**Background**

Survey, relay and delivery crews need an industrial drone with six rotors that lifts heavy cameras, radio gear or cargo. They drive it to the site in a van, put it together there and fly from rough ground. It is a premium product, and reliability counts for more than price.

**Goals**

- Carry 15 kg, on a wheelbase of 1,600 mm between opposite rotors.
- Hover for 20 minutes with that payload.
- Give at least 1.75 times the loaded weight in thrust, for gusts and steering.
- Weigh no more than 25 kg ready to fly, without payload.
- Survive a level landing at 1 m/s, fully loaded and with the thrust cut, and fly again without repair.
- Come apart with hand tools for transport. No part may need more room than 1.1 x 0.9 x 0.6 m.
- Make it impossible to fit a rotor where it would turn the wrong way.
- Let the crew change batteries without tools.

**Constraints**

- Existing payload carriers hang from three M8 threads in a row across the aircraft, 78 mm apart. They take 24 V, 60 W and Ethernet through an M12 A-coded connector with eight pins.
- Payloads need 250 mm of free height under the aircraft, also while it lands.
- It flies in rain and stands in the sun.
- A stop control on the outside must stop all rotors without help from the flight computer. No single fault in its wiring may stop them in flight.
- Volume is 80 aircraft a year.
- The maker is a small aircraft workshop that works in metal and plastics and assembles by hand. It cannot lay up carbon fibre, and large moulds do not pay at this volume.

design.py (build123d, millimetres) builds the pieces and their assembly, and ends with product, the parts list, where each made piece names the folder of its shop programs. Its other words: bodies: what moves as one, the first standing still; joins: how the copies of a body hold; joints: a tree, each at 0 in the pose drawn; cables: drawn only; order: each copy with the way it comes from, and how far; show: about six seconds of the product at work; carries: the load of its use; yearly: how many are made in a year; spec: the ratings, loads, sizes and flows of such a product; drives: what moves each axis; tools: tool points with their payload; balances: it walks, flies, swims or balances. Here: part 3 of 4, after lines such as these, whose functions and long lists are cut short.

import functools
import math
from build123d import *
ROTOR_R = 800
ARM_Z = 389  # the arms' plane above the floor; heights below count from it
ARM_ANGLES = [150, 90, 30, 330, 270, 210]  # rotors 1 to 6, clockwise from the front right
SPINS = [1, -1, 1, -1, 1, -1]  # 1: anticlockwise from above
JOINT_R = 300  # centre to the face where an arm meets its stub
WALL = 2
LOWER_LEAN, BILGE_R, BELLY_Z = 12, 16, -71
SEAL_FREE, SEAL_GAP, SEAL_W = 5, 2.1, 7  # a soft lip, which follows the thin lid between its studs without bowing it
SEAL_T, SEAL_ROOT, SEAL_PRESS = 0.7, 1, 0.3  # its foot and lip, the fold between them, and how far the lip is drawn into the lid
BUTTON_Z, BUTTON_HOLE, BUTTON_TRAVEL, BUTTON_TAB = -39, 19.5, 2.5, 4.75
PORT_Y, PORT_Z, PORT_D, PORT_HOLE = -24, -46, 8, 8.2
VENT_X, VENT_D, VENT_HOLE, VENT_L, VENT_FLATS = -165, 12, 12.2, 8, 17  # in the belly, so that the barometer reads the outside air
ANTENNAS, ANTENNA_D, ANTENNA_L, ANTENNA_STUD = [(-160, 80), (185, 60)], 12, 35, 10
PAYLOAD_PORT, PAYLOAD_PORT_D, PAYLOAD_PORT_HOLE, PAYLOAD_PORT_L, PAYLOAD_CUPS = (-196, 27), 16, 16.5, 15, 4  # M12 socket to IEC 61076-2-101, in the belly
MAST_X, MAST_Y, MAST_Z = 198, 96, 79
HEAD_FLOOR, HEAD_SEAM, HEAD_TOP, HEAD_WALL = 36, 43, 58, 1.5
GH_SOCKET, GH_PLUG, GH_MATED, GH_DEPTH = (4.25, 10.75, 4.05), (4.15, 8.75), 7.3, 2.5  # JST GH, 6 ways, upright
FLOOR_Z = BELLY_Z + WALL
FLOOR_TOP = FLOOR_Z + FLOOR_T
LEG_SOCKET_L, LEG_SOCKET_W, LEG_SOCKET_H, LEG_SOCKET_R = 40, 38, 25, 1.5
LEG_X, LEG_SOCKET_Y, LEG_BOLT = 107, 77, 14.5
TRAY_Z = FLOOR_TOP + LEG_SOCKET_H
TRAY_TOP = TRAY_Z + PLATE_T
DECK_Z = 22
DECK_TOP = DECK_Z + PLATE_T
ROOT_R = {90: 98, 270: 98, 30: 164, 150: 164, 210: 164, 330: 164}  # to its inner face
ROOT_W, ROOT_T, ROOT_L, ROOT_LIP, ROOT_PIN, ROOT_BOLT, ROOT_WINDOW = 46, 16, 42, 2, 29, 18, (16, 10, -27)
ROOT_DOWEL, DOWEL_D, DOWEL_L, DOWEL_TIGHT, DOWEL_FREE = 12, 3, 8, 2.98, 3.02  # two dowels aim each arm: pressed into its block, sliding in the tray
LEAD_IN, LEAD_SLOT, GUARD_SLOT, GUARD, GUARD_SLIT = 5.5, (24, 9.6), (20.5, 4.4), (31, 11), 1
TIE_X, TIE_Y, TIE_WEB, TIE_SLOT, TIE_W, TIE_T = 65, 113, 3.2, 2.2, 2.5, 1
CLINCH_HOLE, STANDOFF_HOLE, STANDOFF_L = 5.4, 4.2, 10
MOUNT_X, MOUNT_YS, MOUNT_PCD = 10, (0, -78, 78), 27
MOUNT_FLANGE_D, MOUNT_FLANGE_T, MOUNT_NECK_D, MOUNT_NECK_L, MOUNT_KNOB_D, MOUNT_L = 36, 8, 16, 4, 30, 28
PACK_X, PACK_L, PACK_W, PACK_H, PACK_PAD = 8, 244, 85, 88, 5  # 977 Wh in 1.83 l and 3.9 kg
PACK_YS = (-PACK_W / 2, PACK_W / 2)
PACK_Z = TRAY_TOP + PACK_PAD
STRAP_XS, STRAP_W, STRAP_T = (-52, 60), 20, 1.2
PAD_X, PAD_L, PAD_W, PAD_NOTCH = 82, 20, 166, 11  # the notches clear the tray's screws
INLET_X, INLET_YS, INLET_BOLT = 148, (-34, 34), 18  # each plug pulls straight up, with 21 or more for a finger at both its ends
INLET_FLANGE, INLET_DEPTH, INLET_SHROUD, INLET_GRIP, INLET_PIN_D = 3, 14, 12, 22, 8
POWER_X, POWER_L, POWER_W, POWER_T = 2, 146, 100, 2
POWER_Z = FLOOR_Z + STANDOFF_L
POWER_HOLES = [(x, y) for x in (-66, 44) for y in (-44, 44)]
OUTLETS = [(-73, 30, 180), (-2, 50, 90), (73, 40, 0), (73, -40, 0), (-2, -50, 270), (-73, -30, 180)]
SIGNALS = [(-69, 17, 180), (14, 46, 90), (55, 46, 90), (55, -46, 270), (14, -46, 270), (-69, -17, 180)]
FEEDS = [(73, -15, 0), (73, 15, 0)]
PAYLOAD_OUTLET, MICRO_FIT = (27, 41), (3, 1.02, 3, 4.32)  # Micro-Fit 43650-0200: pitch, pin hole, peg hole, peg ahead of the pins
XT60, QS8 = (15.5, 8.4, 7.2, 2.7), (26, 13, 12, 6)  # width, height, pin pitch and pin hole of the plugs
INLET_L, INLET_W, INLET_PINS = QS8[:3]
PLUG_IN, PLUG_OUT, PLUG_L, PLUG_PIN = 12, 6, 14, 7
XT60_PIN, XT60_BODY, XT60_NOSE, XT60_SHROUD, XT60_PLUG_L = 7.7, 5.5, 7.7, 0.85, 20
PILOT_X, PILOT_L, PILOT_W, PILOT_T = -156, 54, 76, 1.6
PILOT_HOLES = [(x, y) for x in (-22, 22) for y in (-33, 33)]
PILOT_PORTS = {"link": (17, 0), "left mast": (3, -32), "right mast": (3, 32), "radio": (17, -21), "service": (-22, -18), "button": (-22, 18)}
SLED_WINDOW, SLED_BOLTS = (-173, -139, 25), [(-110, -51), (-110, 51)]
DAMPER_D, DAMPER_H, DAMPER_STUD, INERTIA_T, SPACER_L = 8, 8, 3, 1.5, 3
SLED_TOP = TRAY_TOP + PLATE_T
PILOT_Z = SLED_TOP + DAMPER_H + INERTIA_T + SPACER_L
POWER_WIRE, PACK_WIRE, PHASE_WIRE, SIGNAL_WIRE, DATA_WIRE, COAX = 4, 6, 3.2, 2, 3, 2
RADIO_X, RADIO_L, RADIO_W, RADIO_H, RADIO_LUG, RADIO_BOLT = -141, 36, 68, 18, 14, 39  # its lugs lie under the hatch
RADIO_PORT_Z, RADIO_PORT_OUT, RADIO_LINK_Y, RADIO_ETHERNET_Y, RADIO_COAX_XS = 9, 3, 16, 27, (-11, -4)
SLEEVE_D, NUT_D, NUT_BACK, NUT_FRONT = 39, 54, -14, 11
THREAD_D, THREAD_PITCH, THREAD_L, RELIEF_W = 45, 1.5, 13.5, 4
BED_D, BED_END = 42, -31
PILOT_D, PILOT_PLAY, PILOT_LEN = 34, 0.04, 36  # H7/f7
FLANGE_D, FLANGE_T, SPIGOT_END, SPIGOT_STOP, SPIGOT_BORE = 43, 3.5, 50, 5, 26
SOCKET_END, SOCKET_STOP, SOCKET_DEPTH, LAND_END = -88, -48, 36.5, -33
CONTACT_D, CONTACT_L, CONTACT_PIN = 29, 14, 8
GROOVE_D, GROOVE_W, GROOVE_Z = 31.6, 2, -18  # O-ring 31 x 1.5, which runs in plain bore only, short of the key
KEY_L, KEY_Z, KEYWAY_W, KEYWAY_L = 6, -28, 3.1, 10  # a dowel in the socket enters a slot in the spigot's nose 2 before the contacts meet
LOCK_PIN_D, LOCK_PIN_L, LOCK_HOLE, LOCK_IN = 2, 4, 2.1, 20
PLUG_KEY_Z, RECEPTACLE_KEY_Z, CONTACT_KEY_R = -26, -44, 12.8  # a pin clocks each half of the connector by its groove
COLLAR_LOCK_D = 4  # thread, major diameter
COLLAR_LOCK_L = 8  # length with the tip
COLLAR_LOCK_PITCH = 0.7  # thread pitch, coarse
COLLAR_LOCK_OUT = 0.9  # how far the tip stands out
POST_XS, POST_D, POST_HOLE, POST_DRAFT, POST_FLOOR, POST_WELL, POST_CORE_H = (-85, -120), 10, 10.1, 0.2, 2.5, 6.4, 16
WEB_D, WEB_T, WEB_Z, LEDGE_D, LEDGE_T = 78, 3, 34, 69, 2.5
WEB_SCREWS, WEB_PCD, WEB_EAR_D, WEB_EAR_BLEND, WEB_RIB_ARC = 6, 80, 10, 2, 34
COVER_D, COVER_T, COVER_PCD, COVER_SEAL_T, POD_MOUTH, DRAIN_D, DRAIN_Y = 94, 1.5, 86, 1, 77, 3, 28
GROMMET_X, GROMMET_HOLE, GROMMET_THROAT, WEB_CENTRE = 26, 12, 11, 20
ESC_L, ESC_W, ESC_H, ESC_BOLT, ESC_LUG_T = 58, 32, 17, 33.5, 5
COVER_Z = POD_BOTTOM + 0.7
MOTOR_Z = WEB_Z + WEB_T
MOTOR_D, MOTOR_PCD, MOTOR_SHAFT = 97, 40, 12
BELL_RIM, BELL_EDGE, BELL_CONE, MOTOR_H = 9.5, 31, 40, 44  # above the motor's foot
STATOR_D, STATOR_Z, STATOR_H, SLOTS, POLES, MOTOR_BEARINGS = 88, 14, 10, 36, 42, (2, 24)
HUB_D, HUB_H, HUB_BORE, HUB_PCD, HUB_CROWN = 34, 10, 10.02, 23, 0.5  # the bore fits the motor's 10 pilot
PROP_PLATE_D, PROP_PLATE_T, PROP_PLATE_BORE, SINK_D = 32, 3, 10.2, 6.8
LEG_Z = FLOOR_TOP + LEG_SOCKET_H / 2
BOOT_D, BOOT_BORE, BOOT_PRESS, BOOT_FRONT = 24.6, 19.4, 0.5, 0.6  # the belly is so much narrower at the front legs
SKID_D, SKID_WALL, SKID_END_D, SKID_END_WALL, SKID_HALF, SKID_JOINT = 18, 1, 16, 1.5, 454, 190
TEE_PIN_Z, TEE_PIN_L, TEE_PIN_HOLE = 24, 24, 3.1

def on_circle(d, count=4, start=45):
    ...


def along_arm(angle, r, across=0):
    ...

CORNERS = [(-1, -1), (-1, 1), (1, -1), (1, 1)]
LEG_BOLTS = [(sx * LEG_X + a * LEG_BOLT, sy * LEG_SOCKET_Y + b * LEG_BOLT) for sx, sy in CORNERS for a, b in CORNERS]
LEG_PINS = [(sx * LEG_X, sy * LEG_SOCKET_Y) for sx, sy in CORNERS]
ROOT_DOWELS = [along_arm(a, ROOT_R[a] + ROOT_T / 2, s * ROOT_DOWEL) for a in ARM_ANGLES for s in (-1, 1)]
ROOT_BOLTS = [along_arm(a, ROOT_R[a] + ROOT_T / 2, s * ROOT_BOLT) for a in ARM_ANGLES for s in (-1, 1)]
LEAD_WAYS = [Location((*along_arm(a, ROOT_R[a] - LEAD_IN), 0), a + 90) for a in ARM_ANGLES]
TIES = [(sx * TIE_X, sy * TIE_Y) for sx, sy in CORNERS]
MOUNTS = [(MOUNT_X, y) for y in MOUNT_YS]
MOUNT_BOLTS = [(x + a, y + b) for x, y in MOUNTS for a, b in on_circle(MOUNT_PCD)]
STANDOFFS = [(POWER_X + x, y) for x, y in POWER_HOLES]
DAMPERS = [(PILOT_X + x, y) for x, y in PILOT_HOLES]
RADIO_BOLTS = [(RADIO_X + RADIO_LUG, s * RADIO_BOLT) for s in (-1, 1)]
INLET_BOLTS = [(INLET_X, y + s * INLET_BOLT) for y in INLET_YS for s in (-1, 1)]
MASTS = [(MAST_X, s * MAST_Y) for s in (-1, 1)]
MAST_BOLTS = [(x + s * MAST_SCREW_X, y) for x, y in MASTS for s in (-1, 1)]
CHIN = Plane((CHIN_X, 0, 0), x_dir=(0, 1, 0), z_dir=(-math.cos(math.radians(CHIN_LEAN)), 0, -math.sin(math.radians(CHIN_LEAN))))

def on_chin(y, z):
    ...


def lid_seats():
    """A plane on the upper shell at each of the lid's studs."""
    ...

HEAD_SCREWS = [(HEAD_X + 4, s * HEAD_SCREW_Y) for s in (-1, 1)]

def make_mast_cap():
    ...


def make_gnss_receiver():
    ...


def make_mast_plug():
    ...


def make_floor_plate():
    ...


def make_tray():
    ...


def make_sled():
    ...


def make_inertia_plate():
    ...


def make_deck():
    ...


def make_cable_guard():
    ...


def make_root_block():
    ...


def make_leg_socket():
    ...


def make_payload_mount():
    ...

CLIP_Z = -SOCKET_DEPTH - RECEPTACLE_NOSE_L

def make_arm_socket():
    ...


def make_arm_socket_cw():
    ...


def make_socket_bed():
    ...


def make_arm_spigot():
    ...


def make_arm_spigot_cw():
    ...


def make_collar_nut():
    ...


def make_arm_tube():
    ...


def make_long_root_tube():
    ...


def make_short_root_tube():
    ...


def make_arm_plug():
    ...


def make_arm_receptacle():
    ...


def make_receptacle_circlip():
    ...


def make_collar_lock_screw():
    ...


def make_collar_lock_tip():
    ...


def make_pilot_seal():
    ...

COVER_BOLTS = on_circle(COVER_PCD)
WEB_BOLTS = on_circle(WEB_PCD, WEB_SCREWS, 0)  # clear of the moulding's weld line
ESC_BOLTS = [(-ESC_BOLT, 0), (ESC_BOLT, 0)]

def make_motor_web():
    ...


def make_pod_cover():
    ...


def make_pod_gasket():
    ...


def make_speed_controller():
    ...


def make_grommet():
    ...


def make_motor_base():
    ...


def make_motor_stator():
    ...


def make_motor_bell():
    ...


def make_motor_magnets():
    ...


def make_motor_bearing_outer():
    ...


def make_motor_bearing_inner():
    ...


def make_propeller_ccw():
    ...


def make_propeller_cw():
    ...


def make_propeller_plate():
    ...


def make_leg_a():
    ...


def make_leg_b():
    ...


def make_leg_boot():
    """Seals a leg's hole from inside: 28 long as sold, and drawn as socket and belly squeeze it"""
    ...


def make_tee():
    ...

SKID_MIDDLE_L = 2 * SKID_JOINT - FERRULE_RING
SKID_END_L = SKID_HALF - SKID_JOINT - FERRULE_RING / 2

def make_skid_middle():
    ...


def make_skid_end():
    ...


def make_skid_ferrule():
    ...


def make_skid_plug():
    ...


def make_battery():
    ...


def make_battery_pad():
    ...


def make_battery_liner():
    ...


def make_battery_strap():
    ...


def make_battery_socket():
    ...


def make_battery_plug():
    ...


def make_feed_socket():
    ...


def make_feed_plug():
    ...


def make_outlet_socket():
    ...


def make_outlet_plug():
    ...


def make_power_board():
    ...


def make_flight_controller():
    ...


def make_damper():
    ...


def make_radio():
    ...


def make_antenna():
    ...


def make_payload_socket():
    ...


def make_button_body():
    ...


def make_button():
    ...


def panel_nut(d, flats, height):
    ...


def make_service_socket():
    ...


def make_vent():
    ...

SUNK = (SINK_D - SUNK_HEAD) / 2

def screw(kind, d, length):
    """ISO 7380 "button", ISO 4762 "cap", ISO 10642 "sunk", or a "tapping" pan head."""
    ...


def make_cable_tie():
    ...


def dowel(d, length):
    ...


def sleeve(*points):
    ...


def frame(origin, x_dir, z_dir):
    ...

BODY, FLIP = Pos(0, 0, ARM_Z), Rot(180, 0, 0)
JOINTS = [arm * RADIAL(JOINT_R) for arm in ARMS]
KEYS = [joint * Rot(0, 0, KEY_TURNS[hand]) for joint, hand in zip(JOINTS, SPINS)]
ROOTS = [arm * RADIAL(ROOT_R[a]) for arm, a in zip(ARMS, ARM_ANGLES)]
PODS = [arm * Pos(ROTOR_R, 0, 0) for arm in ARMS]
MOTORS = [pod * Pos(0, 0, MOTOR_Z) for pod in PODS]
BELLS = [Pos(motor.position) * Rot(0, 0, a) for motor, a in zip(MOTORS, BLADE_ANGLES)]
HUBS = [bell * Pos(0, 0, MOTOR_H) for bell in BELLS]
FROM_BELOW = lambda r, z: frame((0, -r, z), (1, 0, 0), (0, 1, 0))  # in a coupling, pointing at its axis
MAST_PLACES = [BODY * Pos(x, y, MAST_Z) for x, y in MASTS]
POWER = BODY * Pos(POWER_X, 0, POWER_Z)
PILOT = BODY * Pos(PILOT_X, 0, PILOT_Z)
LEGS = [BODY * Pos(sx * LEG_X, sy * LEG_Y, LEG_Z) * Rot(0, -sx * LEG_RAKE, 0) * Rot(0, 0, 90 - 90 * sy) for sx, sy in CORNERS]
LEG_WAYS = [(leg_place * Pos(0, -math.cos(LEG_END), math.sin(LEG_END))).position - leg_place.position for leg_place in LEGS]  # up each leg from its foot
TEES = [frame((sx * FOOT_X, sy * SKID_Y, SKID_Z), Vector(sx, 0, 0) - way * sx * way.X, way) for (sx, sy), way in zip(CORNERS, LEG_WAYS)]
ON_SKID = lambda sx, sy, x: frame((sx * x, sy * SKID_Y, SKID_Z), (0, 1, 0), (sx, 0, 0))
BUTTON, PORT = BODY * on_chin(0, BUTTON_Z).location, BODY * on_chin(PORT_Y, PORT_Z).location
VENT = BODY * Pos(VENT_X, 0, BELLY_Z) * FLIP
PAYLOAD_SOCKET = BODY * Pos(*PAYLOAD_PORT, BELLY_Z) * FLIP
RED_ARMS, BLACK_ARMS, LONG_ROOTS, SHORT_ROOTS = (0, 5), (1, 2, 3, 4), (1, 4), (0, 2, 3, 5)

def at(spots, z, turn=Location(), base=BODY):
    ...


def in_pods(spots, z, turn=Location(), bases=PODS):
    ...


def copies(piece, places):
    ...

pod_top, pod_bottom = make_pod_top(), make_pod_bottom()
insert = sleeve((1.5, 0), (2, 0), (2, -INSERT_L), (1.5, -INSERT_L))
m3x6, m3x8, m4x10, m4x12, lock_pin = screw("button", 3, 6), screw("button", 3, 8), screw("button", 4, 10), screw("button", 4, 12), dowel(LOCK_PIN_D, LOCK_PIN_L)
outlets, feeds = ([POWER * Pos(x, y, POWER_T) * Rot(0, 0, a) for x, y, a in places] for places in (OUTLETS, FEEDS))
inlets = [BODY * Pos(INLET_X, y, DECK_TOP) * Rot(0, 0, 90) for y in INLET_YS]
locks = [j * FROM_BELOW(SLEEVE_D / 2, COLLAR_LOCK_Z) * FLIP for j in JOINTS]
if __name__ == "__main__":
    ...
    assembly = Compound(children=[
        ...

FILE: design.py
        *copies(make_mast_cap(), MAST_PLACES),  # Mast cap
        *copies(make_gnss_receiver(), MAST_PLACES),  # Satellite receiver
        *copies(make_mast_plug(), MAST_PLACES),  # Mast plug
        *copies(screw("tapping", 2.9, 13), in_pods(HEAD_SCREWS, HEAD_FLOOR + 2.5, FLIP, MAST_PLACES)),  # Cap screw
        *copies(screw("tapping", 2.9, 9.5), at(MAST_BOLTS, MAST_Z - WALL, FLIP)),  # Mast screw
        BUTTON * make_button_body(),  # Stop button body-1
        BUTTON * make_button(),  # Stop button-1
        BUTTON * panel_nut(19, 22, 3),  # Stop button nut-1
        PORT * make_service_socket(),  # Service socket-1
        PORT * panel_nut(PORT_D, 10, 2),  # Service socket nut-1
        VENT * make_vent(),  # Vent-1
        VENT * panel_nut(VENT_D, VENT_FLATS, 4),  # Vent nut-1
        *copies(make_antenna(), at(ANTENNAS, BELLY_Z, FLIP)),  # Antenna
        *copies(panel_nut(PORT_D, 11, 3), at(ANTENNAS, BELLY_Z, FLIP)),  # Antenna nut
        PAYLOAD_SOCKET * make_payload_socket(),  # Payload socket-1
        PAYLOAD_SOCKET * panel_nut(PAYLOAD_PORT_D, 19, 3),  # Payload socket nut-1
        BODY * Pos(0, 0, FLOOR_Z) * make_floor_plate(),  # Floor plate-1
        *copies(sleeve((1.5, 0), (STANDOFF_HOLE / 2, 0), (STANDOFF_HOLE / 2, STANDOFF_L), (1.5, STANDOFF_L)), at(STANDOFFS, FLOOR_Z)),  # Standoff
        *copies(make_payload_mount(), at(MOUNTS, FLOOR_Z)),  # Payload mount
        *copies(m4x12, at(MOUNT_BOLTS, FLOOR_TOP)),  # Mount screw
        *copies(make_leg_socket(), [BODY * frame((sx * LEG_X, sy * (LEG_SOCKET_Y - LEG_SOCKET_L / 2), LEG_Z), (1, 0, 0), (0, sy, 0)) for sx, sy in CORNERS]),  # Leg socket
        *copies(make_leg_boot(), [BODY * Pos(sx * LEG_X, -sy * BOOT_FRONT * (sx < 0)) * Rot(0, 0, 90 - 90 * sy) for sx, sy in CORNERS]),  # Leg boot
        *copies(m4x12, at(LEG_BOLTS, FLOOR_Z, FLIP)),  # Floor screw
        POWER * make_power_board(),  # Power board-1
        *copies(m3x6, at(POWER_HOLES, POWER_T, base=POWER)),  # Power board screw
        *copies(make_outlet_socket(), outlets),  # Outlet socket
        *copies(make_outlet_plug(), outlets),  # Outlet plug
        *copies(make_feed_socket(), feeds),  # Feed socket
        *copies(make_feed_plug(), feeds),  # Feed plug
        BODY * Pos(0, 0, TRAY_Z) * make_tray(),  # Battery tray-1
        *copies(sleeve((2, -0.9), (CLINCH_HOLE / 2, -0.9), (CLINCH_HOLE / 2, 0), (3.95, 0), (3.95, 2), (2, 2)), at(LEG_PINS, TRAY_TOP)),  # Clinch nut
        *copies(m4x10, at(LEG_BOLTS, TRAY_TOP)),  # Tray screw
        *copies(make_battery_pad(), [BODY * Rot(0, 0, a) * Pos(PAD_X, 0, TRAY_TOP) for a in (180, 0)]),  # Battery pad
        BODY * Pos(0, 0, TRAY_TOP) * make_sled(),  # Avionics sled-1
        *copies(screw("sunk", 3, 6), at(SLED_BOLTS, SLED_TOP - SUNK)),  # Sled screw
        *copies(make_damper(), at(DAMPERS, SLED_TOP)),  # Damper
        BODY * Pos(PILOT_X, 0, SLED_TOP + DAMPER_H) * make_inertia_plate(),  # Inertia plate-1
        *copies(sleeve((1.6, 0), (3, 0), (3, SPACER_L), (1.6, SPACER_L)), at(DAMPERS, PILOT_Z - SPACER_L)),  # Board spacer
        PILOT * make_flight_controller(),  # Flight controller-1
        *copies(screw("button", 3, 10), at(PILOT_HOLES, PILOT_T, base=PILOT)),  # Flight controller screw
        *copies(make_cable_guard(), [BODY * Pos(0, 0, TRAY_TOP) * way for way in LEAD_WAYS]),  # Cable guard
        *copies(make_root_block(), ROOTS),  # Root block
        *copies(lock_pin, [root * FROM_BELOW(SLEEVE_D / 2, ROOT_PIN) for root in ROOTS]),  # Root pin
        *copies(dowel(DOWEL_D, DOWEL_L), at(ROOT_DOWELS, TRAY_Z)),  # Root dowel
        *copies(m4x10, at(ROOT_BOLTS, TRAY_Z, FLIP)),  # Root screw
        *copies(make_long_root_tube(), [ROOTS[k] * Pos(0, 0, ROOT_LIP) for k in LONG_ROOTS]),  # Long root tube
        *copies(make_short_root_tube(), [ROOTS[k] * Pos(0, 0, ROOT_LIP) for k in SHORT_ROOTS]),  # Short root tube
        *copies(make_arm_socket(), JOINTS[::2]),  # Arm socket
        *copies(make_arm_socket_cw(), JOINTS[1::2]),  # Arm socket CW
        *copies(make_socket_bed(), JOINTS),  # Socket bed
        *copies(lock_pin, [j * FROM_BELOW(SLEEVE_D / 2, SOCKET_STOP - LOCK_IN) for j in JOINTS]),  # Socket pin
        *copies(make_arm_receptacle(), [j * Pos(0, 0, -SOCKET_DEPTH) for j in JOINTS]),  # Arm receptacle
        *copies(make_receptacle_circlip(), [j * Pos(0, 0, CLIP_Z) for j in JOINTS]),  # Receptacle circlip
        *copies(dowel(LOCK_PIN_D, 6), [j * FROM_BELOW(CONTACT_KEY_R + 6, RECEPTACLE_KEY_Z) for j in JOINTS]),  # Receptacle pin
        *copies(dowel(DOWEL_D, KEY_L), [key * FROM_BELOW(KEY_L - BED_D / 2, KEY_Z) for key in KEYS]),  # Key pin
        BODY * Pos(0, 0, DECK_Z) * make_deck(),  # Deck-1
        BODY * Pos(0, 0, DECK_TOP) * make_battery_liner(),  # Battery liner-1
        *copies(m4x10, at(ROOT_BOLTS, DECK_TOP)),  # Deck screw
        *copies(make_cable_tie(), at(TIES, DECK_Z)),  # Cable tie
        BODY * Pos(RADIO_X, 0, DECK_TOP) * make_radio(),  # Radio-1
        *copies(m3x6, at(RADIO_BOLTS, DECK_TOP + 3)),  # Radio screw
        *copies(make_battery_socket(), inlets),  # Battery socket
        *copies(m3x6, at(INLET_BOLTS, DECK_TOP + INLET_FLANGE)),  # Battery socket screw
        *copies(make_battery(), at([(PACK_X, y) for y in PACK_YS], PACK_Z)),  # Battery
        *copies(make_battery_plug(), [inlet * Pos(0, 0, INLET_FLANGE + INLET_SHROUD) for inlet in inlets]),  # Battery plug
        *copies(make_battery_strap(), at([(x, 0) for x in STRAP_XS], TRAY_Z)),  # Battery strap
        *copies(make_leg_a(), [place for place, (sx, sy) in zip(LEGS, CORNERS) if sx == sy]),  # Leg A
        *copies(make_leg_b(), [place for place, (sx, sy) in zip(LEGS, CORNERS) if sx != sy]),  # Leg B
        *copies(screw("button", 4, 35), at(LEG_PINS, FLOOR_Z, FLIP)),  # Leg screw
        *copies(make_tee(), TEES),  # Tee
        *copies(dowel(DOWEL_D, TEE_PIN_L), [tee * FROM_BELOW(TEE_PIN_L / 2, TEE_PIN_Z) for tee in TEES]),  # Tee pin
        *copies(make_skid_middle(), [ON_SKID(1, sy, -SKID_MIDDLE_L / 2) for sy in (-1, 1)]),  # Skid middle
        *copies(make_skid_ferrule(), [ON_SKID(sx, sy, SKID_JOINT) for sx, sy in CORNERS]),  # Skid ferrule
        *copies(make_skid_end(), [ON_SKID(sx, sy, SKID_HALF - SKID_END_L) for sx, sy in CORNERS]),  # Skid end
        *copies(make_skid_plug(), [ON_SKID(sx, sy, SKID_HALF) for sx, sy in CORNERS]),  # Skid plug
        *copies(make_arm_spigot(), JOINTS[::2]),  # Arm spigot
        *copies(make_arm_spigot_cw(), JOINTS[1::2]),  # Arm spigot CW
        *copies(make_pilot_seal(), [j * Pos(0, 0, GROOVE_Z + GROOVE_W / 2) for j in JOINTS]),  # Pilot seal
        *copies(make_arm_plug(), [j * Pos(0, 0, -PILOT_LEN) for j in JOINTS]),  # Arm plug
        *copies(lock_pin, [j * FROM_BELOW(CONTACT_KEY_R + LOCK_PIN_L, PLUG_KEY_Z) for j in JOINTS]),  # Plug pin
        *copies(make_collar_nut(), JOINTS),  # Collar nut
        *copies(make_collar_lock_screw(), locks),  # Collar lock screw
        *copies(make_collar_lock_tip(), locks),  # Collar lock tip
        *copies(make_arm_tube(), [j * Pos(0, 0, SPIGOT_STOP) for j in JOINTS]),  # Arm tube
        *copies(lock_pin, [j * FROM_BELOW(SLEEVE_D / 2, SPIGOT_STOP + LOCK_IN) for j in JOINTS]),  # Spigot pin
        *copies(pod_top, [PODS[k] for k in RED_ARMS]),  # Front pod top
        *copies(pod_bottom, [PODS[k] for k in RED_ARMS]),  # Front pod bottom
        *copies(pod_top, [PODS[k] for k in BLACK_ARMS]),  # Pod top
        *copies(pod_bottom, [PODS[k] for k in BLACK_ARMS]),  # Pod bottom
        *copies(insert, in_pods(COVER_BOLTS, COVER_Z + COVER_T, FLIP)),  # Insert

        *copies(insert, in_pods([(x, 0) for x in POST_XS], 0, FLIP)),  # Neck insert
        *copies(m3x8, in_pods([(x, 0) for x in POST_XS], -POST_FLOOR, FLIP)),  # Neck screw
        *copies(make_motor_web(), in_pods([(0, 0)], WEB_Z)),  # Motor web
        *copies(insert, in_pods(WEB_BOLTS, MOTOR_Z, FLIP)),  # Web insert
        *copies(m3x8, in_pods(WEB_BOLTS, WEB_Z, FLIP)),  # Web screw
        *copies(make_grommet(), in_pods([(GROMMET_X, 0)], MOTOR_Z)),  # Grommet
        *copies(screw("cap", 4, 10), in_pods(on_circle(MOTOR_PCD), WEB_Z, FLIP)),  # Motor screw
        *copies(make_pod_gasket(), in_pods([(0, 0)], COVER_Z + COVER_T)),  # Pod gasket
        *copies(make_pod_cover(), in_pods([(0, 0)], COVER_Z)),  # Pod cover
        *copies(m3x6, in_pods(COVER_BOLTS, COVER_Z, FLIP)),  # Cover screw
        *copies(make_speed_controller(), in_pods([(0, 0)], COVER_Z + COVER_T)),  # Speed controller
        *copies(m3x6, in_pods(ESC_BOLTS, COVER_Z, FLIP)),  # Controller screw
        *copies(make_motor_base(), MOTORS),  # Motor base
        *copies(make_motor_stator(), MOTORS),  # Motor stator
        *copies(make_motor_bearing_outer(), [m * Pos(0, 0, z) for m in MOTORS for z in MOTOR_BEARINGS]),  # Motor bearing outer ring
        *copies(make_motor_bearing_inner(), [b * Pos(0, 0, z) for b in BELLS for z in MOTOR_BEARINGS]),  # Motor bearing inner ring
        *copies(make_motor_bell(), BELLS),  # Motor bell
        *copies(make_motor_magnets(), BELLS),  # Motor magnets
        *copies(make_propeller_ccw(), HUBS[::2]),  # Propeller CCW
        *copies(make_propeller_cw(), HUBS[1::2]),  # Propeller CW
        *copies(make_propeller_plate(), [hub * Pos(0, 0, HUB_H) for hub in HUBS]),  # Propeller plate
        *copies(screw("sunk", 3, 20), in_pods(on_circle(HUB_PCD), HUB_H + PROP_PLATE_T - SUNK, bases=HUBS)),  # Propeller screw
    ])


# ================================================================ wiring
RED, BLACK, GREY = "red rubber", "black rubber", "grey rubber"


def cable(d, finish, place, *corners):
    """A cable along straight runs, with each corner rounded to a little over three diameters."""
    points = [(place * Pos(*p)).position for p in corners]
    ways = [(b - a).normalized() for a, b in zip(points, points[1:])]
    through = [(points[0], ways[0])]
    for p, a, b in zip(points[1:], ways, ways[1:]):
        lead = 3.05 * d * math.tan(math.radians(a.get_angle(b)) / 2)
        through += [(p - a * lead, a), (p + b * lead, b)]
    through.append((points[-1], ways[-1]))
    through = [t for k, t in enumerate(through) if k in (0, len(through) - 1) or min((t[0] - through[k - 1][0]).length, (t[0] - points[-1]).length) > 1.5]
    return {"d": d, "finish": finish, "through": [["frame", [round(v, 1) for v in p], [round(v, 3) for v in way]] for p, way in through]}


def root_cables(k):
    """From the power board's outlet and signal header to the receptacle in arm k's stub."""
    angle, (x, y, facing), (hx, hy, _) = ARM_ANGLES[k], OUTLETS[k], SIGNALS[k]
    x, hx, z, end = x + POWER_X, hx + POWER_X, POWER_Z + POWER_T + XT60[1] / 2, JOINT_R - SOCKET_DEPTH - CONTACT_L
    sx, sy, back = math.copysign(1, x), math.copysign(1, y), XT60_PLUG_L
    arm = lambda r, across, high=0: (*along_arm(angle, r, across), high)
    rise = ROOT_R[angle] - LEAD_IN
    if facing in (90, 270):
        side = -sy
        leads = [(POWER_WIRE, finish, (s * 4 * side, y + sy * back, z), arm(rise, s * 4, z), arm(rise, s * 4), arm(end, s * 4)) for s, finish in ((1, RED), (-1, BLACK))]
        low = z - 2
        start = [(hx, hy + sy * 4, low), (hx, sy * 72, low), arm(rise - 8.5, side * 8.5, low)]
    else:
        side, leads, low = -sx * sy, [], z - 2
        for s, finish in ((1, RED), (-1, BLACK)):
            up, pin = arm(rise, s * 4), y + sx * s * XT60[2] / 2
            leads.append((POWER_WIRE, finish, (x + sx * back, pin, z), (up[0], pin, z), (*up[:2], z), up, arm(end, s * 4)))
        if sx < 0:
            start = [(hx - 4, hy, low), (-148, hy, low), (-148, sy * 45, low)]
        else:
            start = [(hx, hy + sy * 4, low), (hx, sy * 60, low), (hx + 14, sy * 60, low), (hx + 28, sy * 52.5, low - 5), (129, sy * 52.5, low - 5)]
            low -= 5
    leads.append((SIGNAL_WIRE, GREY, *start, arm(rise + 1, side * 8.5, low), arm(rise + 1, side * 8.5, 8), arm(rise + 50, 0, 8), arm(end, 0, 8)))
    return [cable(d, finish, BODY, *corners) for d, finish, *corners in leads]


def arm_cables(k):
    """From the plug to the speed controller, and its three phases up through the grommet to the windings."""
    start, esc, top = JOINT_R - PILOT_LEN + CONTACT_L - ROTOR_R, -ESC_L / 2, COVER_Z + COVER_T + ESC_H
    part, past = POST_XS[1] - 70, POST_XS[1] - 20  # the leads part to pass the posts
    leads = [cable(POWER_WIRE, finish, PODS[k], (start, y, 0), (part, y, 0), (past, 2 * y, 0), (-62, 2 * y, 0), (-39, 2 * y, top - 5), (esc, 2 * y, top - 5)) for y, finish in ((4, RED), (-4, BLACK))]
    leads.append(cable(SIGNAL_WIRE, GREY, PODS[k], (start, 0, 8), (part, 0, 8), (past, 7.5, 8), (-58, 7.5, 8), (-38, 0, top - 4), (esc, 0, top - 4)))
    for (x, y), across in zip(on_circle(4, 3, 0), (0, 8, -8)):
        leads.append(cable(PHASE_WIRE, BLACK, PODS[k], (23, across, top), (23, across, 0), (GROMMET_X + x, y, 20), (GROMMET_X + x, y, MOTOR_Z + 7), (GROMMET_X + x + 1.5, y, MOTOR_Z + STATOR_Z)))
    return leads


def battery_cables():
    """From each pack to its plug, and from the socket under it to a feed of the power board."""
    top, plug, foot, z = PACK_Z + PACK_H, DECK_TOP + INLET_FLANGE + INLET_SHROUD + INLET_GRIP, DECK_TOP - INLET_DEPTH, POWER_Z + POWER_T + QS8[1] / 2
    leads, out, high = [], INLET_X - 40, plug + 20
    for pack, inlet, (x, feed, _) in zip(PACK_YS, INLET_YS, FEEDS):
        for pin, finish in ((-INLET_PINS / 2, RED), (INLET_PINS / 2, BLACK)):
            y, end = inlet + pin, (POWER_X + x + PLUG_OUT + PLUG_L, feed + pin, z)
            leads.append(cable(PACK_WIRE, finish, BODY, (out, pack + pin, top), (out, pack + pin, high), (INLET_X, y, high), (INLET_X, y, plug)))
            leads.append(cable(PACK_WIRE, finish, BODY, (INLET_X, y, foot), (INLET_X, y, foot - 7), (INLET_X, feed + pin, z + 25), (INLET_X, feed + pin, z), end))
    return leads


def signal_cables():
    top, over, under = PILOT_Z + PILOT_T + 4.5, DECK_TOP + DATA_WIRE / 2 + 0.1, 4
    radio, radio_y, radio_z = RADIO_X - RADIO_L / 2 - RADIO_PORT_OUT, RADIO_LINK_Y, DECK_TOP + RADIO_PORT_Z
    port = lambda name, z=top: (PILOT_X + PILOT_PORTS[name][0], PILOT_PORTS[name][1], z)
    link, cups = POWER_Z + POWER_T + 2.5, on_chin(PORT_Y, PORT_Z).offset(-14).origin
    leads = [cable(DATA_WIRE, GREY, BODY, (POWER_X - POWER_L / 2, 0, link), (-120.5, 0, link), (-120.5, 0, top + 12), port("link", top + 12), port("link")),
             cable(DATA_WIRE, GREY, BODY, (radio, radio_y, radio_z), (radio - 18, radio_y, radio_z), (radio - 18, radio_y, under), port("radio", under), port("radio")),
             cable(DATA_WIRE, GREY, BODY, tuple(cups), (-200, PORT_Y, cups.Z + 5), (-200, PORT_Y, 0), port("service", 0), port("service"))]
    tabs, bend = (on_chin(0, BUTTON_Z).offset(-depth).origin for depth in (37, 44.5))
    leads.append(cable(DATA_WIRE, BLACK, BODY, tuple(tabs), tuple(bend), (bend.X, 0, under - 2), port("button", under - 2), port("button")))
    for (x, y), name in zip(MASTS, ("left mast", "right mast")):
        s = math.copysign(1, y)
        leads.append(cable(DATA_WIRE, BLACK, BODY, (x, y, MAST_Z + HEAD_SEAM - GH_MATED), (x, y, over), (150, s * TIE_Y, over), (-142, s * TIE_Y, over), (-184, s * 52, over), (-184, s * 52, under), port(name, under), port(name)))
    return leads


def payload_cables():
    """From the payload socket's cups: power from the power board, along the tray's underside, and Ethernet to the radio."""
    (x, y), cups, high, radio_z = PAYLOAD_PORT, BELLY_Z + PAYLOAD_PORT_L + PAYLOAD_CUPS, TRAY_Z - 3.8, DECK_TOP + RADIO_PORT_Z
    outlet, low = POWER_X + PAYLOAD_OUTLET[0], POWER_Z + POWER_T + 2.5
    return [cable(DATA_WIRE, RED, BODY, (outlet, POWER_W / 2, low), (outlet, 74, low), (8, 74, high), (-66, 74, high), (-82, 50, high), (-128, 50, high), (-170, y, high), (x + 2, y, high), (x + 2, y, cups)),
            cable(DATA_WIRE, GREY, BODY, (x - 2, y, cups), (x - 2, y, radio_z), (RADIO_X - RADIO_L / 2 - RADIO_PORT_OUT, RADIO_ETHERNET_Y, radio_z))]


def antenna_cables():
    """From the radio's side down past the deck and the tray; the rear one runs on between the power board and the leg sockets."""
    side, z, stud, high, low, lane = RADIO_W / 2 + RADIO_PORT_OUT, DECK_TOP + RADIO_PORT_Z, BELLY_Z + ANTENNA_STUD, -50, FLOOR_TOP + COAX / 2 + 0.1, 55.5
    (front, rear), (a, b) = ANTENNAS, [RADIO_X + x for x in RADIO_COAX_XS]
    return [cable(COAX, BLACK, BODY, (a, side, z), (a, 45, z), (-192, lane, z - 3), (-192, lane, low), (150, lane, low), (168, rear[1], high), (*rear, high), (*rear, stud)),
            cable(COAX, BLACK, BODY, (b, side, z), (b, 49, z), (-190, 63, z - 3), (-190, 63, high), (*front, high), (*front, stud))]


# ================================================================ the product
def all_of(name, count, first=1):
    return [f"{name}-{k}" for k in range(first, first + count)]


def set_of(name, k, each):
    """The copies that belong to the k-th of several like places."""
    return all_of(name, each, k * each + 1)


def put(names, way, travel):
    return {"put": [names] if isinstance(names, str) else names, "from": [round(v, 4) for v in way], "travel": travel}


def group(name, first, *steps):
    return {"group": name, "steps": [{"put": [first] if isinstance(first, str) else first}, *steps]}


def thread(male, d, pitch, start, end):
    return {"male": male, "d": d, "pitch": pitch, "from": list(start), "to": list(end)}


def made(folder, material, finish, **more):
    return {"folder": folder, "material": material, "finish": finish, **more}


def bought(name, material, finish, grams, **more):
    return {"bought": name, "material": material, "finish": finish, "grams": grams, **more}


ABOVE, BELOW = (0, 0, 1), (0, 0, -1)
AL, AL_HARD, STAINLESS, RUBBER, NYLON = "aluminium 6061-T6", "aluminium 7075-T6", "stainless steel 304", "rubber EPDM", "PA6-GF30"
GLOSS, GLOSS_RED, ANODISED = "black paint", "#c8100e paint", "black anodised"
MOTOR, SET_SCREW = "brushless outrunner motor 8810, 130 KV, 12S, 60 A, 2.4 kW", "set screw with brass tip M4 x 8, socket 2"
STOP_BUTTON, SERVICE = "panel push button 19 mm, latching, flush, changeover, 5 A, ring lit by 12 V, IP67", "M8 panel socket, 6 pins, 3 A, IP67"
ANTENNA, PAYLOAD = "panel-mount stub antenna 2.4 GHz, 2 dBi, M8 stud, IP67, with coax and MMCX plug", "circular connector M12 A, 8 pins, panel socket, front mount M16, 30 V, 2 A a pin, IP67"
QUARTER_TURN = "captive quarter-turn fastener 5 mm with folding bail, retainer and sprung catch with detent"
BREATHER, PROPELLER = "pressure-equalising membrane vent M12 x 1.5 with lock nut, IP67", "carbon fibre propeller 28 x 9.2 inch, balanced, 10 mm bore"
POD_TOPS, POD_BOTTOMS = ([f"Front pod {half}-1", *all_of(f"Pod {half}", 4), f"Front pod {half}-2"] for half in ("top", "bottom"))
ROOT_NAMES = [f"Long root tube-{LONG_ROOTS.index(k) + 1}" if k in LONG_ROOTS else f"Short root tube-{SHORT_ROOTS.index(k) + 1}" for k in range(6)]
PROP_NAMES = [f"Propeller {'CCW' if spin > 0 else 'CW'}-{k // 2 + 1}" for k, spin in enumerate(SPINS)]
SOCKETS, SPIGOTS = ([f"{name}{' CW' * (spin < 0)}-{k // 2 + 1}" for k, spin in enumerate(SPINS)] for name in ("Arm socket", "Arm spigot"))
LEG_NAMES = ["Leg A-1", "Leg B-1", "Leg B-2", "Leg A-2"]
STRIPS = ["Nose strip-1", *all_of("Front strip", 2), *all_of("Rear strip", 2), "Tail strip-1"]
ROTORS = [f"rotor {k + 1}" for k in range(6)]
COLLAR_THREAD = (THREAD_D, THREAD_PITCH)

pieces = {
    "Lower shell": made("lower_shell", "PC", GLOSS), "Upper shell": made("upper_shell", "PC", GLOSS), "Lid": made("lid", "PC", GLOSS),
    **{f"{where} strip": made(f"{where.lower()}_strip", "PA12", "black plastic") for where in ("Nose", "Front", "Rear", "Tail")},
    "Mast": made("mast", "PA12", GLOSS), "Mast cap": made("mast_cap", "PA12", GLOSS),
    "Floor plate": made("floor_plate", AL, ANODISED), "Battery tray": made("tray", AL, ANODISED), "Deck": made("deck", AL_HARD, ANODISED),
    "Avionics sled": made("sled", AL, ANODISED), "Inertia plate": made("inertia_plate", STAINLESS, "stainless steel"),
    "Battery pad": made("battery_pad", RUBBER, "black rubber"), "Battery liner": made("battery_liner", RUBBER, "black rubber"), "Cable guard": made("cable_guard", RUBBER, "black rubber"),
    "Payload mount": made("payload_mount", AL_HARD, ANODISED), "Leg socket": made("leg_socket", AL, ANODISED),
    "Root block": made("root_block", AL, ANODISED),
    "Long root tube": made("long_root_tube", AL, ANODISED), "Short root tube": made("short_root_tube", AL, ANODISED),
    "Arm socket": made("arm_socket", AL_HARD, ANODISED, threads=[thread(True, *COLLAR_THREAD, (0, 0, 0), (0, 0, -THREAD_L))]),
    "Arm socket CW": made("arm_socket_cw", AL_HARD, ANODISED, threads=[thread(True, *COLLAR_THREAD, (0, 0, 0), (0, 0, -THREAD_L))]),
    "Arm spigot": made("arm_spigot", AL_HARD, ANODISED), "Arm spigot CW": made("arm_spigot_cw", AL_HARD, ANODISED),
    "Collar nut": made("collar_nut", AL_HARD, ANODISED, threads=[thread(False, *COLLAR_THREAD, (0, 0, NUT_BACK), (0, 0, FLANGE_T - RELIEF_W))]),
    "Arm tube": made("arm_tube", AL, GLOSS), "Pod top": made("pod_top", NYLON, GLOSS), "Pod bottom": made("pod_bottom", NYLON, GLOSS),
    "Front pod top": made("pod_top", NYLON, GLOSS_RED), "Front pod bottom": made("pod_bottom", NYLON, GLOSS_RED),
    "Motor web": made("motor_web", AL, ANODISED), "Pod cover": made("pod_cover", AL, ANODISED), "Pod gasket": made("pod_gasket", RUBBER, "black rubber"),
    "Propeller plate": made("propeller_plate", AL, ANODISED),
    "Leg A": made("leg_a", AL_HARD, GLOSS), "Leg B": made("leg_b", AL_HARD, GLOSS), "Tee": made("tee", AL_HARD, ANODISED),
    "Skid middle": made("skid_middle", AL_HARD, GLOSS), "Skid end": made("skid_end", AL_HARD, GLOSS), "Skid ferrule": made("skid_ferrule", AL_HARD, "dark grey anodised"),
    "Power board": made("power_board", "FR4", "green"), "Flight controller": made("flight_controller", "FR4", "green"),
    "Propeller CCW": bought(f"{PROPELLER}, anticlockwise", "carbon fibre and epoxy", "#2a2a2c plastic", 95),
    "Propeller CW": bought(f"{PROPELLER}, clockwise", "carbon fibre and epoxy", "#2a2a2c plastic", 95),
    "Motor base": bought(MOTOR, "aluminium 7075", ANODISED, 35, threads=[thread(False, 4, 0.7, (x, y, 0), (x, y, 8)) for x, y in on_circle(MOTOR_PCD)]),
    "Motor stator": bought(MOTOR, "copper on silicon steel", "copper", 270),
    "Motor bell": bought(MOTOR, "aluminium and steel", ANODISED, 122, threads=[thread(False, 3, 0.5, (x, y, MOTOR_H), (x, y, MOTOR_H - 9)) for x, y in on_circle(HUB_PCD)]),
    "Motor magnets": bought(MOTOR, "neodymium", "nickel", 53),
    "Motor bearing outer ring": bought(MOTOR, "bearing steel", "steel", 7), "Motor bearing inner ring": bought(MOTOR, "bearing steel", "steel", 3),  # 6901 ZZ
    "Speed controller": bought("brushless speed controller 80 A, 6S to 14S, potted", "aluminium", "dark grey anodised", 80, threads=[thread(False, 3, 0.5, (x, y, 0), (x, y, ESC_LUG_T)) for x, y in ESC_BOLTS]),
    "Battery": bought("semi-solid lithium polymer battery 12S 44.4 V 22 Ah, 10 C peak, with lifting loop, 200 A fuse, protection and thermistor", "lithium polymer", "#30507c plastic", 3900),
    "Battery strap": bought("hook-and-loop battery strap 20 x 600 with buckle", "fabric", "black fabric", 14, flexible=True),
    "Battery socket": bought("QS8 anti-spark panel socket, shrouded pins, 180 A", "PA66", "yellow plastic", 16), "Battery plug": bought("QS8 anti-spark lead plug, female, 180 A", "PA66", "yellow plastic", 16),
    "Outlet socket": bought("XT60PW-F right-angle board socket, 60 A", "PA66", "yellow plastic", 4), "Outlet plug": bought("XT60 lead plug, male, 60 A", "PA66", "yellow plastic", 4),
    "Feed socket": bought("QS8 board socket, 180 A", "PA66", "black plastic", 13), "Feed plug": bought("QS8 lead plug, 180 A", "PA66", "black plastic", 13),
    "Arm receptacle": bought("blind-mate receptacle 29 mm with keyway, contacts floating 0.3 mm, 2 poles 60 A and 2 signal poles", "PA66", "black plastic", 13),
    "Arm plug": bought("blind-mate plug 29 mm with keyway, 2 poles 60 A and 2 signal poles", "PA66", "black plastic", 14),
    "Receptacle circlip": bought("bore circlip DIN 472 30 x 1.2, groove 31.4 x 1.3", "spring steel", "black steel", 2, flexible=True),
    "Satellite receiver": bought("GNSS receiver module with patch antenna and compass, 5 V", "FR4 and ceramic", "#c9b98f plastic", 24),
    "Mast plug": bought("JST GH lead plug, 6 ways, latching", "PA66", "white plastic", 0.2),
    "Radio": bought("control, data and video radio with UART, Ethernet and two antenna sockets, 12 V 6 W", "aluminium", "grey anodised", 70),
    "Antenna": bought(ANTENNA, "ABS and brass", "black plastic", 7, threads=[thread(True, PORT_D, 0.75, (0, 0, 0), (0, 0, -ANTENNA_STUD))]),
    "Antenna nut": bought(ANTENNA, "brass", "nickel", 1.4, threads=[thread(False, PORT_D, 0.75, (0, 0, -WALL), (0, 0, -WALL - 3))]),
    "Payload socket": bought(PAYLOAD, "nickel brass", "nickel", 21, threads=[thread(True, PAYLOAD_PORT_D, 1.5, (0, 0, 0), (0, 0, -10))]),
    "Payload socket nut": bought(PAYLOAD, "nickel brass", "nickel", 2.8, threads=[thread(False, PAYLOAD_PORT_D, 1.5, (0, 0, -WALL), (0, 0, -WALL - 3))]),
    "Stop button body": bought(STOP_BUTTON, "stainless steel 304", "dark grey anodised", 21.6, threads=[thread(True, 19, 1, (0, 0, 0), (0, 0, -16))]),
    "Stop button": bought(STOP_BUTTON, "stainless steel 304", "stainless steel", 3.6),
    "Stop button nut": bought(STOP_BUTTON, "nickel brass", "nickel", 4.2, threads=[thread(False, 19, 1, (0, 0, -WALL), (0, 0, -WALL - 3))]),
    "Service socket": bought(SERVICE, "brass", "black plastic", 5, threads=[thread(True, PORT_D, 0.5, (0, 0, 0), (0, 0, -10))]),
    "Service socket nut": bought(SERVICE, "brass", "nickel", 0.6, threads=[thread(False, PORT_D, 0.5, (0, 0, -WALL), (0, 0, -WALL - 2))]),
    "Damper": bought("silicone gel vibration mount 8 x 8 M3, stud and tapped hole, 0.5 N/mm", "silicone and steel", "blue rubber", 1.2, threads=[thread(True, 3, 0.5, (0, 0, 0), (0, 0, -DAMPER_STUD)), thread(False, 3, 0.5, (0, 0, DAMPER_H), (0, 0, DAMPER_H - 5.5))]),
    "Collar lock screw": bought(SET_SCREW, "steel, 45H", "black steel", 0.46, threads=[thread(True, COLLAR_LOCK_D, COLLAR_LOCK_PITCH, (0, 0, COLLAR_LOCK_OUT), (0, 0, COLLAR_LOCK_L))]),
    "Collar lock tip": bought(SET_SCREW, "brass", "brass", 0.046),
    "Vent": bought(BREATHER, "PA66", "black plastic", 2.2, threads=[thread(True, VENT_D, 1.5, (0, 0, 0), (0, 0, -VENT_L))]),
    "Vent nut": bought(BREATHER, "PA66", "black plastic", 0.6, threads=[thread(False, VENT_D, 1.5, (0, 0, -WALL), (0, 0, -WALL - 4))]),
    "Board spacer": bought("aluminium round spacer M3 x 3, plain, outside 6", "aluminium", "aluminium", 0.16),
    "Lid seal": bought(f"self-adhesive silicone V lip seal strip {SEAL_W} x {SEAL_FREE}, lip {SEAL_T}, 50 Shore A, 1 m", "silicone", "black rubber", 13),
    "Socket bed": bought("elastic polyurethane adhesive sealant, cured in place", "polyurethane rubber", "black rubber", 2.5),
    "Lid washer": bought("EPDM sealing washer 5 x 10 x 1", RUBBER, "black rubber", 0.07),
    "Lid stud": bought(QUARTER_TURN, "stainless steel", "black steel", 3.2), "Lid catch": bought(QUARTER_TURN, "stainless steel", "stainless steel", 3),
    "Lid retainer": bought(QUARTER_TURN, "stainless spring steel", "stainless steel", 0.14, flexible=True),
    "Grommet": bought("rubber grommet for a 12 mm hole, 12 x 8, 3 mm panel", "rubber", "black rubber", 1.03, flexible=True),
    "Leg boot": bought("closed-cell foam sleeve 25 x 19, 28 long", "foam", "black foam", 0.8),
    "Cable tie": bought("cable tie 100 x 2.5", "PA66", "black plastic", 0.2, flexible=True),
    "Skid plug": bought("tube end plug or cap, plug for tube dia. 16 x 1-2", "polyethylene", "black plastic", 1),
    "Pilot seal": {"bought": "ORING 31x1.5"}, "Key pin": {"bought": "ISO2338 3x6"}, "Root pin": {"bought": "ISO2338 2x4"}, "Socket pin": {"bought": "ISO2338 2x4"}, "Spigot pin": {"bought": "ISO2338 2x4"},
    "Root dowel": {"bought": "ISO2338 3x8"}, "Plug pin": {"bought": "ISO2338 2x4"}, "Receptacle pin": {"bought": "ISO2338 2x6"}, "Neck insert": {"bought": "INSERT M3x5"},
    "Standoff": {"bought": "STANDOFF M3x10"}, "Clinch nut": {"bought": "CLINCH M4"}, "Insert": {"bought": "INSERT M3x5"}, "Web insert": {"bought": "INSERT M3x5"}, "Tee pin": {"bought": "ISO2338 3x24"},
    # The machine screws have a nylon locking patch, as liquid locker crazes PC; they are listed by their plain standards
    **{name: {"bought": size, "finish": "blackened steel"} for size, names in {
        "ISO7380 M3x6": ["Power board screw", "Radio screw", "Battery socket screw", "Cover screw", "Controller screw"], "ISO7380 M3x8": ["Neck screw", "Web screw"], "ISO7380 M3x10": ["Flight controller screw"],
        "ISO7380 M4x10": ["Tray screw", "Root screw", "Deck screw"], "ISO7380 M4x12": ["Mount screw", "Floor screw"], "ISO7380 M4x35": ["Leg screw"],
        "ISO4762 M4x10": ["Motor screw"], "ISO10642 M3x6": ["Sled screw"], "ISO10642 M3x20": ["Propeller screw"],
        "TAPPING 2.9x13": ["Cap screw"], "TAPPING 2.9x9.5": ["Mast screw"]}.items() for name in names},
}

# "glue" is structural epoxy on metal and nylon, elastic urethane on the shells and their strips, contact adhesive on rubber and foam, a bed of sealant under the masts, and heat-conducting sealant under the speed controllers.
joins = [["Upper shell-1", "Lower shell-1", "glue"], ["Floor plate-1", "Lower shell-1", "glue"], ["Lid seal-1", "Upper shell-1", "glue"], ["Battery liner-1", "Deck-1", "glue"]]
for name, count, to, how in (("Lid catch", 4, "Upper shell-1", "glue"), ("Mast", 2, "Upper shell-1", "glue"), ("Leg socket", 4, "Floor plate-1", "glue"), ("Leg socket", 4, "Battery tray-1", "glue"),
                             ("Root block", 6, "Battery tray-1", "glue"), ("Root block", 6, "Deck-1", "glue"), ("Battery pad", 2, "Battery tray-1", "glue"), ("Cable guard", 6, "Battery tray-1", "glue"),
                             ("Cable tie", 4, "Deck-1", "tie"),
                             ("Standoff", 4, "Floor plate-1", "press"), ("Clinch nut", 4, "Battery tray-1", "press"),  # both clinch into the sheet
                             ("Outlet socket", 6, "Power board-1", "solder"), ("Feed socket", 2, "Power board-1", "solder"), ("Battery strap", 2, "Battery tray-1", "tie")):
    joins += [[copy, to, how] for copy in all_of(name, count)]
joins += [[strap, pack, "tie"] for strap in all_of("Battery strap", 2) for pack in all_of("Battery", 2)]  # hook and loop round both packs, opened by hand
joins += [[strip, shell, "glue"] for strip in STRIPS for shell in ("Lower shell-1", "Upper shell-1")]
# Plugs are held by their sprung contacts, and pulled by hand
joins += [[f"{kind} plug-{n}", f"{kind} socket-{n}", "press"] for kind, count in (("Battery", 2), ("Feed", 2), ("Outlet", 6)) for n in range(1, count + 1)]
joins += [[f"Mast plug-{n}", f"Satellite receiver-{n}", "press"] for n in (1, 2)]
for k in range(4):
    n, middle = k + 1, f"Skid middle-{k % 2 + 1}"
    joins += [[f"Leg boot-{n}", f"Leg socket-{n}", "glue"], [f"Tee-{n}", LEG_NAMES[k], "glue"], [f"Tee-{n}", middle, "glue"], [f"Tee pin-{n}", f"Tee-{n}", "glue"],
              [f"Skid ferrule-{n}", middle, "glue"], [f"Skid ferrule-{n}", f"Skid end-{n}", "glue"], [f"Skid plug-{n}", f"Skid end-{n}", "press"]]
for k in range(6):
    n = k + 1
    joins += [[ROOT_NAMES[k], f"Root block-{n}", "glue"], [f"Root pin-{n}", f"Root block-{n}", "glue"], [ROOT_NAMES[k], SOCKETS[k], "glue"], [f"Socket pin-{n}", SOCKETS[k], "glue"],
              [f"Receptacle circlip-{n}", SOCKETS[k], "snap"], [f"Arm plug-{n}", SPIGOTS[k], "glue"], [f"Key pin-{n}", SOCKETS[k], "press"], [f"Spigot pin-{n}", SPIGOTS[k], "glue"],
              [f"Receptacle pin-{n}", SOCKETS[k], "glue"], [f"Plug pin-{n}", SPIGOTS[k], "glue"], [SOCKETS[k], "Lower shell-1", "glue"], [SOCKETS[k], "Upper shell-1", "glue"],
              *[[f"Socket bed-{n}", to, "glue"] for to in (SOCKETS[k], "Lower shell-1", "Upper shell-1")],
              *[[pin, f"Root block-{n}", "press"] for pin in set_of("Root dowel", k, 2)], [f"Speed controller-{n}", f"Pod cover-{n}", "glue"],
              [f"Arm tube-{n}", SPIGOTS[k], "glue"], [f"Arm tube-{n}", POD_TOPS[k], "glue"], [f"Arm tube-{n}", POD_BOTTOMS[k], "glue"], [POD_TOPS[k], POD_BOTTOMS[k], "glue"],
              [f"Grommet-{n}", f"Motor web-{n}", "snap"],
              *[[copy, POD_TOPS[k], "press"] for copy in set_of("Neck insert", k, 2) + set_of("Web insert", k, WEB_SCREWS)],
              *[[copy, POD_BOTTOMS[k], "press"] for copy in set_of("Insert", k, 4)]]  # inserts are knurled, and melted in with a hot tip


def way_of(place, x=0, y=0, z=1):
    return tuple((place * Pos(x, y, z)).position - place.position)


def root_group(k):
    n, out, inward = k + 1, way_of(JOINTS[k]), way_of(JOINTS[k], z=-1)
    return group(f"root {n}", SOCKETS[k], put(f"Key pin-{n}", way_of(KEYS[k], 0, 1, 0), 12), put(f"Receptacle pin-{n}", BELOW, 12), put(f"Arm receptacle-{n}", out, 60), put(f"Receptacle circlip-{n}", out, 45),
                 put(ROOT_NAMES[k], inward, 50), put(f"Socket pin-{n}", BELOW, 10),
                 put(f"Root block-{n}", inward, 50), put(f"Root pin-{n}", BELOW, 25), put(set_of("Root dowel", k, 2), BELOW, 12))


def mast_steps(k):
    n = k + 1
    return [group(f"mast {n}", f"Mast-{n}", put(f"Mast plug-{n}", BELOW, 45), put(f"Satellite receiver-{n}", ABOVE, 20), put(f"Mast cap-{n}", ABOVE, 30), put(set_of("Cap screw", k, 2), BELOW, 20)),
            put(f"@mast {n}", ABOVE, 20), put(set_of("Mast screw", k, 2), BELOW, 15)]


def skid_steps(side):
    steps = []
    for k in (side, side + 2):
        n, out = k + 1, (CORNERS[k][0], 0, 0)
        steps += [put(f"Tee-{n}", out, 70), put(f"Skid ferrule-{n}", out, 35), put(f"Skid end-{n}", out, 35), put(f"Skid plug-{n}", out, 20), put(LEG_NAMES[k], LEG_WAYS[k], 35),
                  put(f"Tee pin-{n}", way_of(TEES[k], 0, 1, 0), 30)]
    return [group(f"skid {side + 1}", f"Skid middle-{side + 1}", *steps), put(f"@skid {side + 1}", (0, CORNERS[side][1], 0), 80)]


def rotor_parts(k):
    return [f"Motor bell-{k + 1}", f"Motor magnets-{k + 1}", *set_of("Motor bearing inner ring", k, 2)]


def arm_steps(k):
    n, out, inward = k + 1, way_of(JOINTS[k]), way_of(JOINTS[k], z=-1)
    motor = [f"Motor base-{n}", f"Motor stator-{n}", *set_of("Motor bearing outer ring", k, 2), *rotor_parts(k)]
    return [group(f"web {n}", f"Motor web-{n}", {"put": [f"Grommet-{n}"], "path": [[GROMMET_X * v for v in inward], [0, 0, -10]]}),
            group(f"pod top {n}", POD_TOPS[k], put(set_of("Neck insert", k, 2), BELOW, 12), put(set_of("Web insert", k, WEB_SCREWS), BELOW, 45), put(f"@web {n}", BELOW, 45),
                  put(set_of("Web screw", k, WEB_SCREWS), BELOW, 45), put(motor, ABOVE, 25), put(set_of("Motor screw", k, 4), BELOW, 45)),
            group(f"pod bottom {n}", POD_BOTTOMS[k], put(set_of("Insert", k, 4), BELOW, 12)),
            group(f"cover {n}", f"Pod cover-{n}", put(f"Speed controller-{n}", ABOVE, 15), put(set_of("Controller screw", k, 2), BELOW, 12), put(f"Pod gasket-{n}", ABOVE, 25)),
            group(f"arm {n}", SPIGOTS[k], put(f"Pilot seal-{n}", inward, 25), put(f"Arm tube-{n}", out, 55), put(f"Spigot pin-{n}", BELOW, 10), put(f"Collar nut-{n}", out, 470),
                  put(f"Arm plug-{n}", inward, 25), put(f"Plug pin-{n}", BELOW, 10), put(f"@pod top {n}", ABOVE, 30), put(f"@pod bottom {n}", BELOW, 30), put(set_of("Neck screw", k, 2), BELOW, 30),
                  put(f"@cover {n}", BELOW, 30), put(set_of("Cover screw", k, 4), BELOW, 12)),
            put(f"@arm {n}", out, 60), put([f"Collar lock screw-{n}", f"Collar lock tip-{n}"], BELOW, 12)]


def moved(names, *path):
    return {"put": names, "path": [list(move) for move in path]}


# Each harness is finished on the bench. Its plug goes down through the tray's slot as its root is set, and is pushed on through a window in the tray.
plug_steps = [moved(["Outlet plug-1", "Outlet plug-6"], (-24, 0, 0), (0, 0, 120)), moved(["Outlet plug-3", "Outlet plug-4", *all_of("Feed plug", 2)], (20, 0, 0), (0, 0, 120)),
              *[moved([f"Outlet plug-{n}"], (0, 9 * s, 0), (0, 0, 9), (0, -20 * s, 0), (0, 0, 110)) for n, s in ((2, 1), (5, -1))]]
lid_ways = [seat.z_dir for seat in lid_seats()]
order = [
    {"put": ["Lower shell-1"]},
    put(["Stop button body-1", "Stop button-1"], CHIN.z_dir, 45), put("Stop button nut-1", -CHIN.z_dir, 45), put("Service socket-1", CHIN.z_dir, 20), put("Service socket nut-1", -CHIN.z_dir, 20),
    put(["Vent-1", "Payload socket-1", *all_of("Antenna", 2)], BELOW, 25), put(["Vent nut-1", "Payload socket nut-1", *all_of("Antenna nut", 2)], ABOVE, 80),
    group("floor", "Floor plate-1", put(all_of("Standoff", 4), BELOW, 12)), put("@floor", ABOVE, 80),
    put(all_of("Payload mount", 3), BELOW, 12), put(all_of("Mount screw", 12), ABOVE, 80), put(all_of("Leg socket", 4), ABOVE, 80), put(all_of("Floor screw", 16), BELOW, 18),
    put(all_of("Leg boot", 4), ABOVE, 70), put(STRIPS, ABOVE, 20),
    group("power", "Power board-1", put([*all_of("Outlet socket", 6), *all_of("Feed socket", 2)], ABOVE, 10)), put("@power", ABOVE, 80), put(all_of("Power board screw", 4), ABOVE, 70),
    *[root_group(k) for k in range(6)],
    group("tray", "Battery tray-1", put(all_of("Clinch nut", 4), ABOVE, 8), put(all_of("Battery pad", 2), ABOVE, 8),
          *[put(f"@root {k + 1}", ABOVE, 30) for k in range(6)], put(all_of("Root screw", 12), BELOW, 15), put(all_of("Cable guard", 6), ABOVE, 65)),
    put("@tray", ABOVE, 60), put(all_of("Tray screw", 16), ABOVE, 70),
    group("deck", "Deck-1", put("Battery liner-1", ABOVE, 10), put(all_of("Battery socket", 2), ABOVE, 20), put(all_of("Battery socket screw", 4), ABOVE, 20)),
    put("@deck", ABOVE, 30), put(all_of("Deck screw", 12), ABOVE, 15), {"put": all_of("Cable tie", 4), "in_place": "tied"}, *plug_steps,
    *[step for k in range(2) for step in mast_steps(k)[:1]],
    group("top", "Upper shell-1", *[put(f"Lid catch-{k + 1}", -way, 15) for k, way in enumerate(lid_ways)], put("Lid seal-1", ABOVE, 70), *[step for k in range(2) for step in mast_steps(k)[1:]]),
    put("@top", ABOVE, 60), {"put": all_of("Socket bed", 6), "in_place": "poured"},
    group("avionics", "Avionics sled-1", put(all_of("Damper", 4), ABOVE, 10), put("Inertia plate-1", ABOVE, 10), put(all_of("Board spacer", 4), ABOVE, 10), put("Flight controller-1", ABOVE, 20),
          put(all_of("Flight controller screw", 4), ABOVE, 20)),
    moved(["@avionics"], (0, 0, 6), (75, 0, 0), (0, 0, 150)), put(all_of("Sled screw", 2), ABOVE, 130),
    moved(["Radio-1"], (0, 0, 3.5), (45, 0, 0), (0, 0, 80)), put(all_of("Radio screw", 2), ABOVE, 60),
    *skid_steps(0), *skid_steps(1), put(all_of("Leg screw", 4), BELOW, 42),
    *[step for k in range(6) for step in arm_steps(k)],
    *[put(name, ABOVE, 150) for name in all_of("Battery", 2)], {"put": all_of("Battery strap", 2), "in_place": "threaded"},
    put(all_of("Battery plug", 2), ABOVE, 80),
    *[put(f"Lid retainer-{k + 1}", way, 5) for k, way in enumerate(lid_ways)], put("Lid-1", ABOVE, 80), *[put(f"Lid washer-{k + 1}", way, 5) for k, way in enumerate(lid_ways)],
    *[{**put(f"Lid stud-{k + 1}", seat.z_dir, 16), "turn": {"at": list((BODY * seat.location).position), "axis": list(seat.z_dir), "angle": 90}} for k, seat in enumerate(lid_seats())],
    put(PROP_NAMES, ABOVE, 35), put(all_of("Propeller plate", 6), ABOVE, 10), put(all_of("Propeller screw", 24), ABOVE, 26),
]

spin = lambda turns, seconds, **more: {"move": {rotor: way * 360 * turns for rotor, way in zip(ROTORS, SPINS)}, "seconds": seconds, **more}
mount_at = [MOUNT_X, 0, ARM_Z + FLOOR_Z - MOUNT_L]

product = {
    "name": "Six-rotor industrial drone, 1600 wheelbase",
    "yearly": 80,
    "balances": True,
    "pieces": pieces,
    # The collars unscrew, the arms pull out and the lid lifts off for transport; in flight all are fast, and they count as the frame
    "bodies": {"frame": ["Lower shell-1"], "button": ["Stop button-1"], **{rotor: [*rotor_parts(k), PROP_NAMES[k], f"Propeller plate-{k + 1}", *set_of("Propeller screw", k, 4)] for k, rotor in enumerate(ROTORS)}},
    "joins": joins,
    "joints": [{"name": rotor, "type": "hinge", "on": "frame", "moves": rotor, "at": list(motor.position), "axis": [0, 0, 1]} for rotor, motor in zip(ROTORS, MOTORS)]
    + [{"name": "stop button", "type": "slide", "on": "frame", "moves": "button", "at": list((BUTTON * Pos(0, 0, 2)).position), "axis": list(-CHIN.z_dir), "range": [0, BUTTON_TRAVEL]}],
    "drives": [{"joint": rotor, "by": [f"Motor stator-{k + 1}", f"Motor bell-{k + 1}"], "rated": 2.2, "peak": 3.9, "speed": 27960} for k, rotor in enumerate(ROTORS)],
    "tools": [{"on": "Payload mount-1", "at": mount_at, "payload_kg": 15}],
    "carries": [{"on": ["Payload mount-1"], "newtons": 150}],
